We sell vacuum fittings to laboratories and pump service firms. Customers want to fit a gauge, vent valve, leak detector or roughing hose with a KF25 connection to a larger ISO-K63 port, so we need a straight, rigid reducing adapter.

1. The large end fits ISO-K63 (ISO 1609). It is 95 mm across and 12 mm thick, with a centring-ring recess 70 mm across and 4.5 mm deep. Four claws hook into its back between 80 and 90 mm across and need at least 1.5 mm of depth.
2. The large end must also take our loose bolt collar for ISO-F ports. A 3 mm wire ring round the rim retains the collar, with the wire's centre 5 mm from the seal face.
3. The small end fits KF25 (ISO 2861). It is 40 mm across, with a recess 26.2 mm across and 2.5 mm deep, a 3 mm rim and a 15° clamping back. Anything inside the clamp is 28 mm across at most.
4. Overall length is 60 mm at most, with at least 25 mm clear between the two flanges for the clamp and a gloved hand.
5. It passes at least 15 l/s of room-temperature air in molecular flow.
6. It works down to 1 × 10⁻⁸ mbar, with a helium leak below 1 × 10⁻⁹ mbar l/s. Nothing may trap gas or cleaning fluid.
7. It serves from −20 to 150 °C, the range of our customers' FKM seals, with air, nitrogen, argon and helium. It is often handled and wiped with alcohol.
8. It takes 200 N sideways at the middle of the small rim, with 1 bar across the wall, without permanent bending.
9. We need 1,000 a year, in lots of 100 to 200. It is a mid-priced catalogue item, so wasted material matters.
10. We are a small turning and welding shop. Our lathes have no face-grooving tools.

---

**What the brief fixes and what it leaves open**

1. The standards fix both ends. The body between them, the bore, the material and the way it is made are open. Three needs drive those choices: no trapped gas, 15 l/s of flow, and little waste at 1,000 a year.

2. The side load is the main mechanical case. It acts at mid-rim, 48.5 mm above the large seal face. Air pressure and claw force come on top.

**Two pieces, one joint**

3. One piece turned from solid would have no joint to leak, which is its real advantage. But even the shortest body that leaves 25 mm between the flanges is about 42 mm long. It needs a 44 mm slug of 100 mm bar: 7,854 mm² × 44 mm × 7.9 g/cm³ = 2.7 kg, for a product of about 540 g.

4. A disc and a separate stub need far less. A 15 mm slug weighs about 0.93 kg and the stub's hollow bar about 0.42 kg, so 1.35 kg in all. I accept one weld for that saving.

5. Three pieces, with a plain tube between two flanges, would waste less again. They would add a second weld close under the small seal face, where heat can warp it, and a second leak path. The tube and KF flange therefore stay in one piece.

6. Both pieces are 304L stainless steel. Its low carbon content suits welding, and it can be used bare in vacuum. Aluminium would be lighter, but its softer seal faces scratch more easily in frequent handling. The listed gases do not call for 316L.

**Bore and length**

7. The bore is 22.5 mm. Its opening passes 3.98 cm² × 11.6 = 46 l/s, and about 0.37 of that gets through the 43 mm between the recess floors, giving 17 l/s. A 20 mm bore misses the target even in the shortest 42 mm body: 3.14 × 11.6 × 0.39 = 14 l/s.

8. The bore narrows to 22.2 mm for a short length just above the large recess. If the whole passage were that narrow, it would still pass about 16 l/s.

9. The length is 50 mm. That leaves 31 mm of straight tube between the weld lip and the radius under the KF flange. The clamp, a hand and the welding torch all use that space.

10. The tube is 26.5 mm outside, so its wall is 2 mm. The 1 mm radius under the clamp cone ends at 28.0 mm across, just inside the clamp's limit. A larger radius would run past it.

**A weld with nothing behind it**

11. A tube in a deep socket, welded only outside, would leave a crevice open to the vacuum. Welding only inside would leave a gap outside that holds pickling acid. I choose a butt weld through the whole wall.

12. The disc carries a seat 0.5 mm above its back, inside a lip that rises 0.7 mm above the seat. The lip centres the tube with 0.1 mm play on diameter. It is only 0.3 mm thick at its top, so it melts readily.

13. The root pass is run in the bore, 8 mm in from the large recess floor. It is helium tested while the seat is still open to air, so the outer pass cannot hide a leak. The lip is then melted in from outside.

14. Each pass is to go 1.5 mm deep into the tube's wall, the outer one after melting through the lip. In a 2 mm wall they overlap by 1.5 + 1.5 − 2 = 1 mm. The first piece of each lot is sectioned to prove this.

**Carrying the claws and the hose**

15. The claw groove runs right round from 80 to 90 mm across and is 2 mm deep, so the adapter can be set at any angle. The claws press on 10 mm of steel directly above the seal band. The half-round wire groove reaches in only to 92 mm across, so it stays outside that path.

16. At the weld the side load has a 36 mm lever: 200 × 36 = 7.2 N m. The tube's section modulus is 878 mm³, giving about 8 MPa.

17. The disc keeps a 7.5 mm web above its recess. The moment there is about 8.05 N m. If the web carried all of it in bending round the tube, the stress would be 6 × 8,050 / (π × 13.25 × 7.5²) = 21 MPa.

18. One bar on the web adds about 2.5 × 0.1 × (40 / 7.5)² = 7 MPa. Even added together, these stay far below 304L's yield of about 170 MPa at room temperature, with ample margin for its drop at 150 °C.

**Making the two pieces**

- **Why turning:** forging dies do not pay in lots of 100 to 200, and porosity in a casting could leak. Both pieces are round, so both are turned.
- **Disc, back:** the lip, rim groove, bore, seat and claw groove are cut in one chucking from a sawn slug. With no face-grooving tool, a 2.5 mm carbide boring bar ramps into the 5 mm wide groove. It cuts the inner wall beyond centre with the spindle reversed. This is slower than a proper grooving tool.
- **Disc, seal side:** this is cut last, in soft jaws, so no jaw marks the seal band.
- **Stub:** it is turned from 45 mm hollow bar with a 20 mm bore. The tube end, cone and bore come first. The seal face and recess follow in a collet. About 420 g of bar gives a 64 g piece, which is the price of avoiding a second weld.
- **Seal faces:** both are Ra 0.8 µm or finer with circular tool marks only, because a radial scratch crosses the O-ring and leaks.

**Bought parts**

- None are built in. The customer supplies the centring rings, O-rings, claws and clamp.

**Order of assembly**

1. Deburr, measure and wash both pieces.
2. Lay the disc seal face down on a soft pad that is open in the middle, so the torch can reach the bore.
3. Lower the stub into the lip and clamp it with both seal faces parallel.
4. Shield both sides with argon and tack at opposite points. Run the root by TIG without filler and helium test it.
5. Melt the lip into the root all round from outside.
6. Remove the heat tint, passivate, rinse and dry.
7. Check both seal faces for flatness, repeat the helium test, then cap and bag.

**Check against the brief**

1. ISO-K63 end: met. It is 95 × 12 mm, with a 70 × 4.5 mm recess and a claw groove 2 mm deep.
2. Bolt collar: the fit is met, with a groove of 1.5 mm radius centred 5 mm from the seal face. Its strength under the collar's bolts is to be tested.
3. KF25 end: met. It is 40 mm across, with a 26.2 × 2.5 mm recess, 3 mm rim and 15° back. The radius under the cone ends at 27.98 mm against the limit of 28 mm, so neither it nor the tube may be turned oversize.
4. Length and access: met, at 50 mm overall and 31 mm clear.
5. Flow: met by calculation, at about 17 l/s.
6. Vacuum and leak rate: to be tested on each piece. Freedom from pockets depends on full weld penetration, to be proved by sectioning.
7. Temperature, gases and wiping: met by bare 304L. A scratch across a seal band remains the main risk in handling.
8. Side load and pressure: not yet shown with the claws tight. The two loads alone give about 28 MPa in the disc and less in the tube, against a yield of about 170 MPa. The stress from tightening the claws is not included. It must be worked out from their tightening torque and added before release, and is to be tested.
9. Volume and price: the processes suit the lots, but the adapter is not costed.
10. Shop limits: met if the lathe's cross-slide can travel 40 mm past centre. The claw groove then needs only a boring bar, at the cost of extra lathe time.

design.py (build123d, millimetres) builds the pieces and their assembly, and ends with product, the parts list, where each made piece names the folder of its shop programs. Its other words: bodies: what moves as one, the first standing still; joins: how the copies of a body hold; order: each copy with the way it comes from, and how far; stands: false if it is held, hung or bolted down; mounted: what a wall, door or bench holds; part_of: the larger machine; yearly: how many are made in a year; spec: the ratings, loads, sizes and flows of such a product.

FILE: design.py
from math import radians, tan

from build123d import *


LENGTH = 50  # seal face to seal face
BORE_D = 22.5
CORNER_R = 0.4  # at the floors of the recesses and the claw groove
EDGE_BREAK = 0.2

# ISO-K63 flange, ISO 1609
ISO_D = 95
ISO_T = 12
ISO_CHAMFER = 0.5
ISO_RECESS_D = 70  # takes the ISO63 centring ring
ISO_RECESS_DEPTH = 4.5
CLAW_OUTER_D = 90  # groove for the claw clamps
CLAW_INNER_D = 80
CLAW_DEPTH = 2
RING_GROOVE_R = 1.5  # takes the retaining ring of a rotatable ISO-F collar
RING_GROOVE_Z = 5
THROAT_D = 22.2  # a fine step low in the bore
THROAT_Z = 7
THROAT_STEP = (BORE_D - THROAT_D) / 2

# Weld lip: it centres the tube on a shallow seat, and melts into the bead at the tube's foot
SEAT_D = 26.6
SEAT_Z = 12.5  # above the back face, so that the weld takes in the whole seat
SEAT_R = 0.2
BEAD_D = 29
BEAD_H = 1.2
BEAD_R = 1.6
BEAD_TOP_D = 27.2

# KF25 flange, ISO 2861, in one piece with its tube
KF_D = 40
KF_RIM = 3
KF_ANGLE = 15  # clamp cone
KF_RECESS_D = 26.2  # takes the KF25 centring ring
KF_RECESS_DEPTH = 2.5
KF_CHAMFER = 0.4
KF_RIM_R = 0.4  # between rim and cone
NECK_R = 1  # between cone and tube
PLAY = 0.1  # of the tube in the lip before welding
TUBE_D = SEAT_D - PLAY
STUB_L = LENGTH - SEAT_Z
RIM_Z = STUB_L - KF_RIM
NECK_Z = RIM_Z - (KF_D - TUBE_D) / 2 * tan(radians(KF_ANGLE))

MATERIAL = "stainless steel 304L"


def circles(piece, z, *diameters):
    """The round edges of these diameters at height z."""
    return [e for e in piece.edges().filter_by(GeomType.CIRCLE)
            if abs(e.arc_center.Z - z) < 0.01 and any(abs(2 * e.radius - d) < 0.01 for d in diameters)]


def make_iso_flange():
    """Seal face on z = 0: Ra 0.8 or finer, with circular tool marks only."""
    with BuildPart() as flange:
        with BuildSketch():
            Circle(ISO_D / 2)
        extrude(amount=ISO_T)
        chamfer(flange.edges().filter_by(GeomType.CIRCLE), ISO_CHAMFER)

        # Claw groove
        with BuildSketch(Plane.XY.offset(ISO_T)):
            Circle(CLAW_OUTER_D / 2)
            Circle(CLAW_INNER_D / 2, mode=Mode.SUBTRACT)
        extrude(amount=-CLAW_DEPTH, mode=Mode.SUBTRACT)
        fillet(circles(flange, ISO_T - CLAW_DEPTH, CLAW_INNER_D, CLAW_OUTER_D), CORNER_R)
        chamfer(circles(flange, ISO_T, CLAW_INNER_D, CLAW_OUTER_D), EDGE_BREAK)

        # Retaining ring groove
        with BuildSketch(Plane.XZ):
            with Locations((ISO_D / 2, RING_GROOVE_Z)):
                Circle(RING_GROOVE_R)
        revolve(axis=Axis.Z, mode=Mode.SUBTRACT)
        for side in (-1, 1):
            chamfer(circles(flange, RING_GROOVE_Z + side * RING_GROOVE_R, ISO_D), EDGE_BREAK)

        # Weld lip
        toe, crown = (BEAD_D / 2, ISO_T), (BEAD_TOP_D / 2, ISO_T + BEAD_H)
        with BuildSketch(Plane.XZ):
            with BuildLine():
                Polyline(toe, (0, ISO_T), (0, ISO_T + BEAD_H), crown)
                RadiusArc(crown, toe, BEAD_R)
            make_face()
        revolve(axis=Axis.Z)

        # Throat, bore and seat
        with Locations((0, 0, ISO_T + BEAD_H)):
            CounterBoreHole(THROAT_D / 2, SEAT_D / 2, ISO_T + BEAD_H - SEAT_Z)
        with BuildSketch(Plane.XZ):
            Polygon((0, THROAT_Z), (THROAT_D / 2, THROAT_Z), (BORE_D / 2, THROAT_Z + THROAT_STEP),
                    (BORE_D / 2, SEAT_Z), (0, SEAT_Z), align=None)
        revolve(axis=Axis.Z, mode=Mode.SUBTRACT)
        fillet(circles(flange, SEAT_Z, SEAT_D), SEAT_R)

        # Centring recess
        with BuildSketch():
            Circle(ISO_RECESS_D / 2)
        extrude(amount=ISO_RECESS_DEPTH, mode=Mode.SUBTRACT)
        fillet(circles(flange, ISO_RECESS_DEPTH, ISO_RECESS_D), CORNER_R)
        chamfer(circles(flange, 0, ISO_RECESS_D) + circles(flange, ISO_RECESS_DEPTH, THROAT_D), ISO_CHAMFER)
    return flange.part


def make_kf_stub():
    """Weld end on z = 0. Seal face on top: Ra 0.8 or finer, with circular tool marks only."""
    with BuildPart() as stub:
        # Tube, clamp cone and rim
        with BuildSketch(Plane.XZ):
            Polygon((0, 0), (TUBE_D / 2, 0), (TUBE_D / 2, NECK_Z), (KF_D / 2, RIM_Z),
                    (KF_D / 2, STUB_L), (0, STUB_L), align=None)
        revolve(axis=Axis.Z)
        fillet(circles(stub, NECK_Z, TUBE_D), NECK_R)
        fillet(circles(stub, RIM_Z, KF_D), KF_RIM_R)

        # Bore and centring recess
        with Locations((0, 0, STUB_L)):
            CounterBoreHole(BORE_D / 2, KF_RECESS_D / 2, KF_RECESS_DEPTH)
        fillet(circles(stub, STUB_L - KF_RECESS_DEPTH, KF_RECESS_D), CORNER_R)
        chamfer(circles(stub, STUB_L - KF_RECESS_DEPTH, BORE_D) + circles(stub, 0, TUBE_D), EDGE_BREAK)
        chamfer(circles(stub, STUB_L, KF_D, KF_RECESS_D), KF_CHAMFER)
    return stub.part


if __name__ == "__main__":
    iso_flange = make_iso_flange()
    kf_stub = make_kf_stub()
    assembly = Compound(children=[
        Location((0, 0, 0)) * iso_flange,  # ISO-K flange-1
        Location((0, 0, SEAT_Z)) * kf_stub,  # KF stub-1
    ])

product = {
    "name": "ISO-K63 to KF25 reducing adapter",
    "yearly": 1000,
    "pieces": {
        "ISO-K flange": {"folder": "iso_flange", "material": MATERIAL, "finish": "stainless steel"},
        "KF stub": {"folder": "kf_stub", "material": MATERIAL, "finish": "stainless steel"},
    },
    "bodies": {"adapter": ["ISO-K flange-1", "KF stub-1"]},
    # One butt weld through the whole wall, TIG without filler under argon, with both seal faces held parallel.
    # The root is run in the bore and helium tested; then the lip is melted into it all round from outside.
    # Each pass goes 1.5 deep in the wall of 2, so they overlap and leave no gap for gas or acid
    "joins": [["KF stub-1", "ISO-K flange-1", "weld"]],
    "order": [
        {"put": ["ISO-K flange-1"]},
        {"put": ["KF stub-1"], "from": [0, 0, 1], "travel": ISO_T},
    ],
    "part_of": "vacuum system",
    "stands": False,  # clawed to a port in use
    "mounted": ["ISO-K flange-1"],
    "spec": {
        "size": [ISO_D, ISO_D, LENGTH],
        "grams": 540,
        "mates": [
            ["ISO-K flange-1", "ISO-K63 flange", [0, 0, 0], [0, 0, -1]],
            ["KF stub-1", "KF25 flange", [0, 0, LENGTH], [0, 0, 1]],
        ],
        "vacuum": ["ISO-K flange-1", "KF stub-1"],
        "wetted": ["ISO-K flange-1", "KF stub-1"],
        "meets": ["air", "N2", "Ar", "He"],
        "mbar": 1e-8,  # this and the temperatures are the limits of the user's FKM seals
        "bar": 1,  # across the wall
        "bake_c": 150,
        "range_c": [-20, 150],
        "flows": [{"of": "air", "bar": 1, "in": [0, 0, 1], "out": [0, 0, LENGTH - 1], "bore": 22}],  # venting and roughing
        "loads": [
            {"on": "KF stub-1", "newtons": 200, "way": [1, 0, 0], "at": [-KF_D / 2, 0, LENGTH - KF_RIM / 2]},
            {"in": "KF stub-1", "bar": 1},
            {"in": "ISO-K flange-1", "bar": 1},
        ],
    },
}
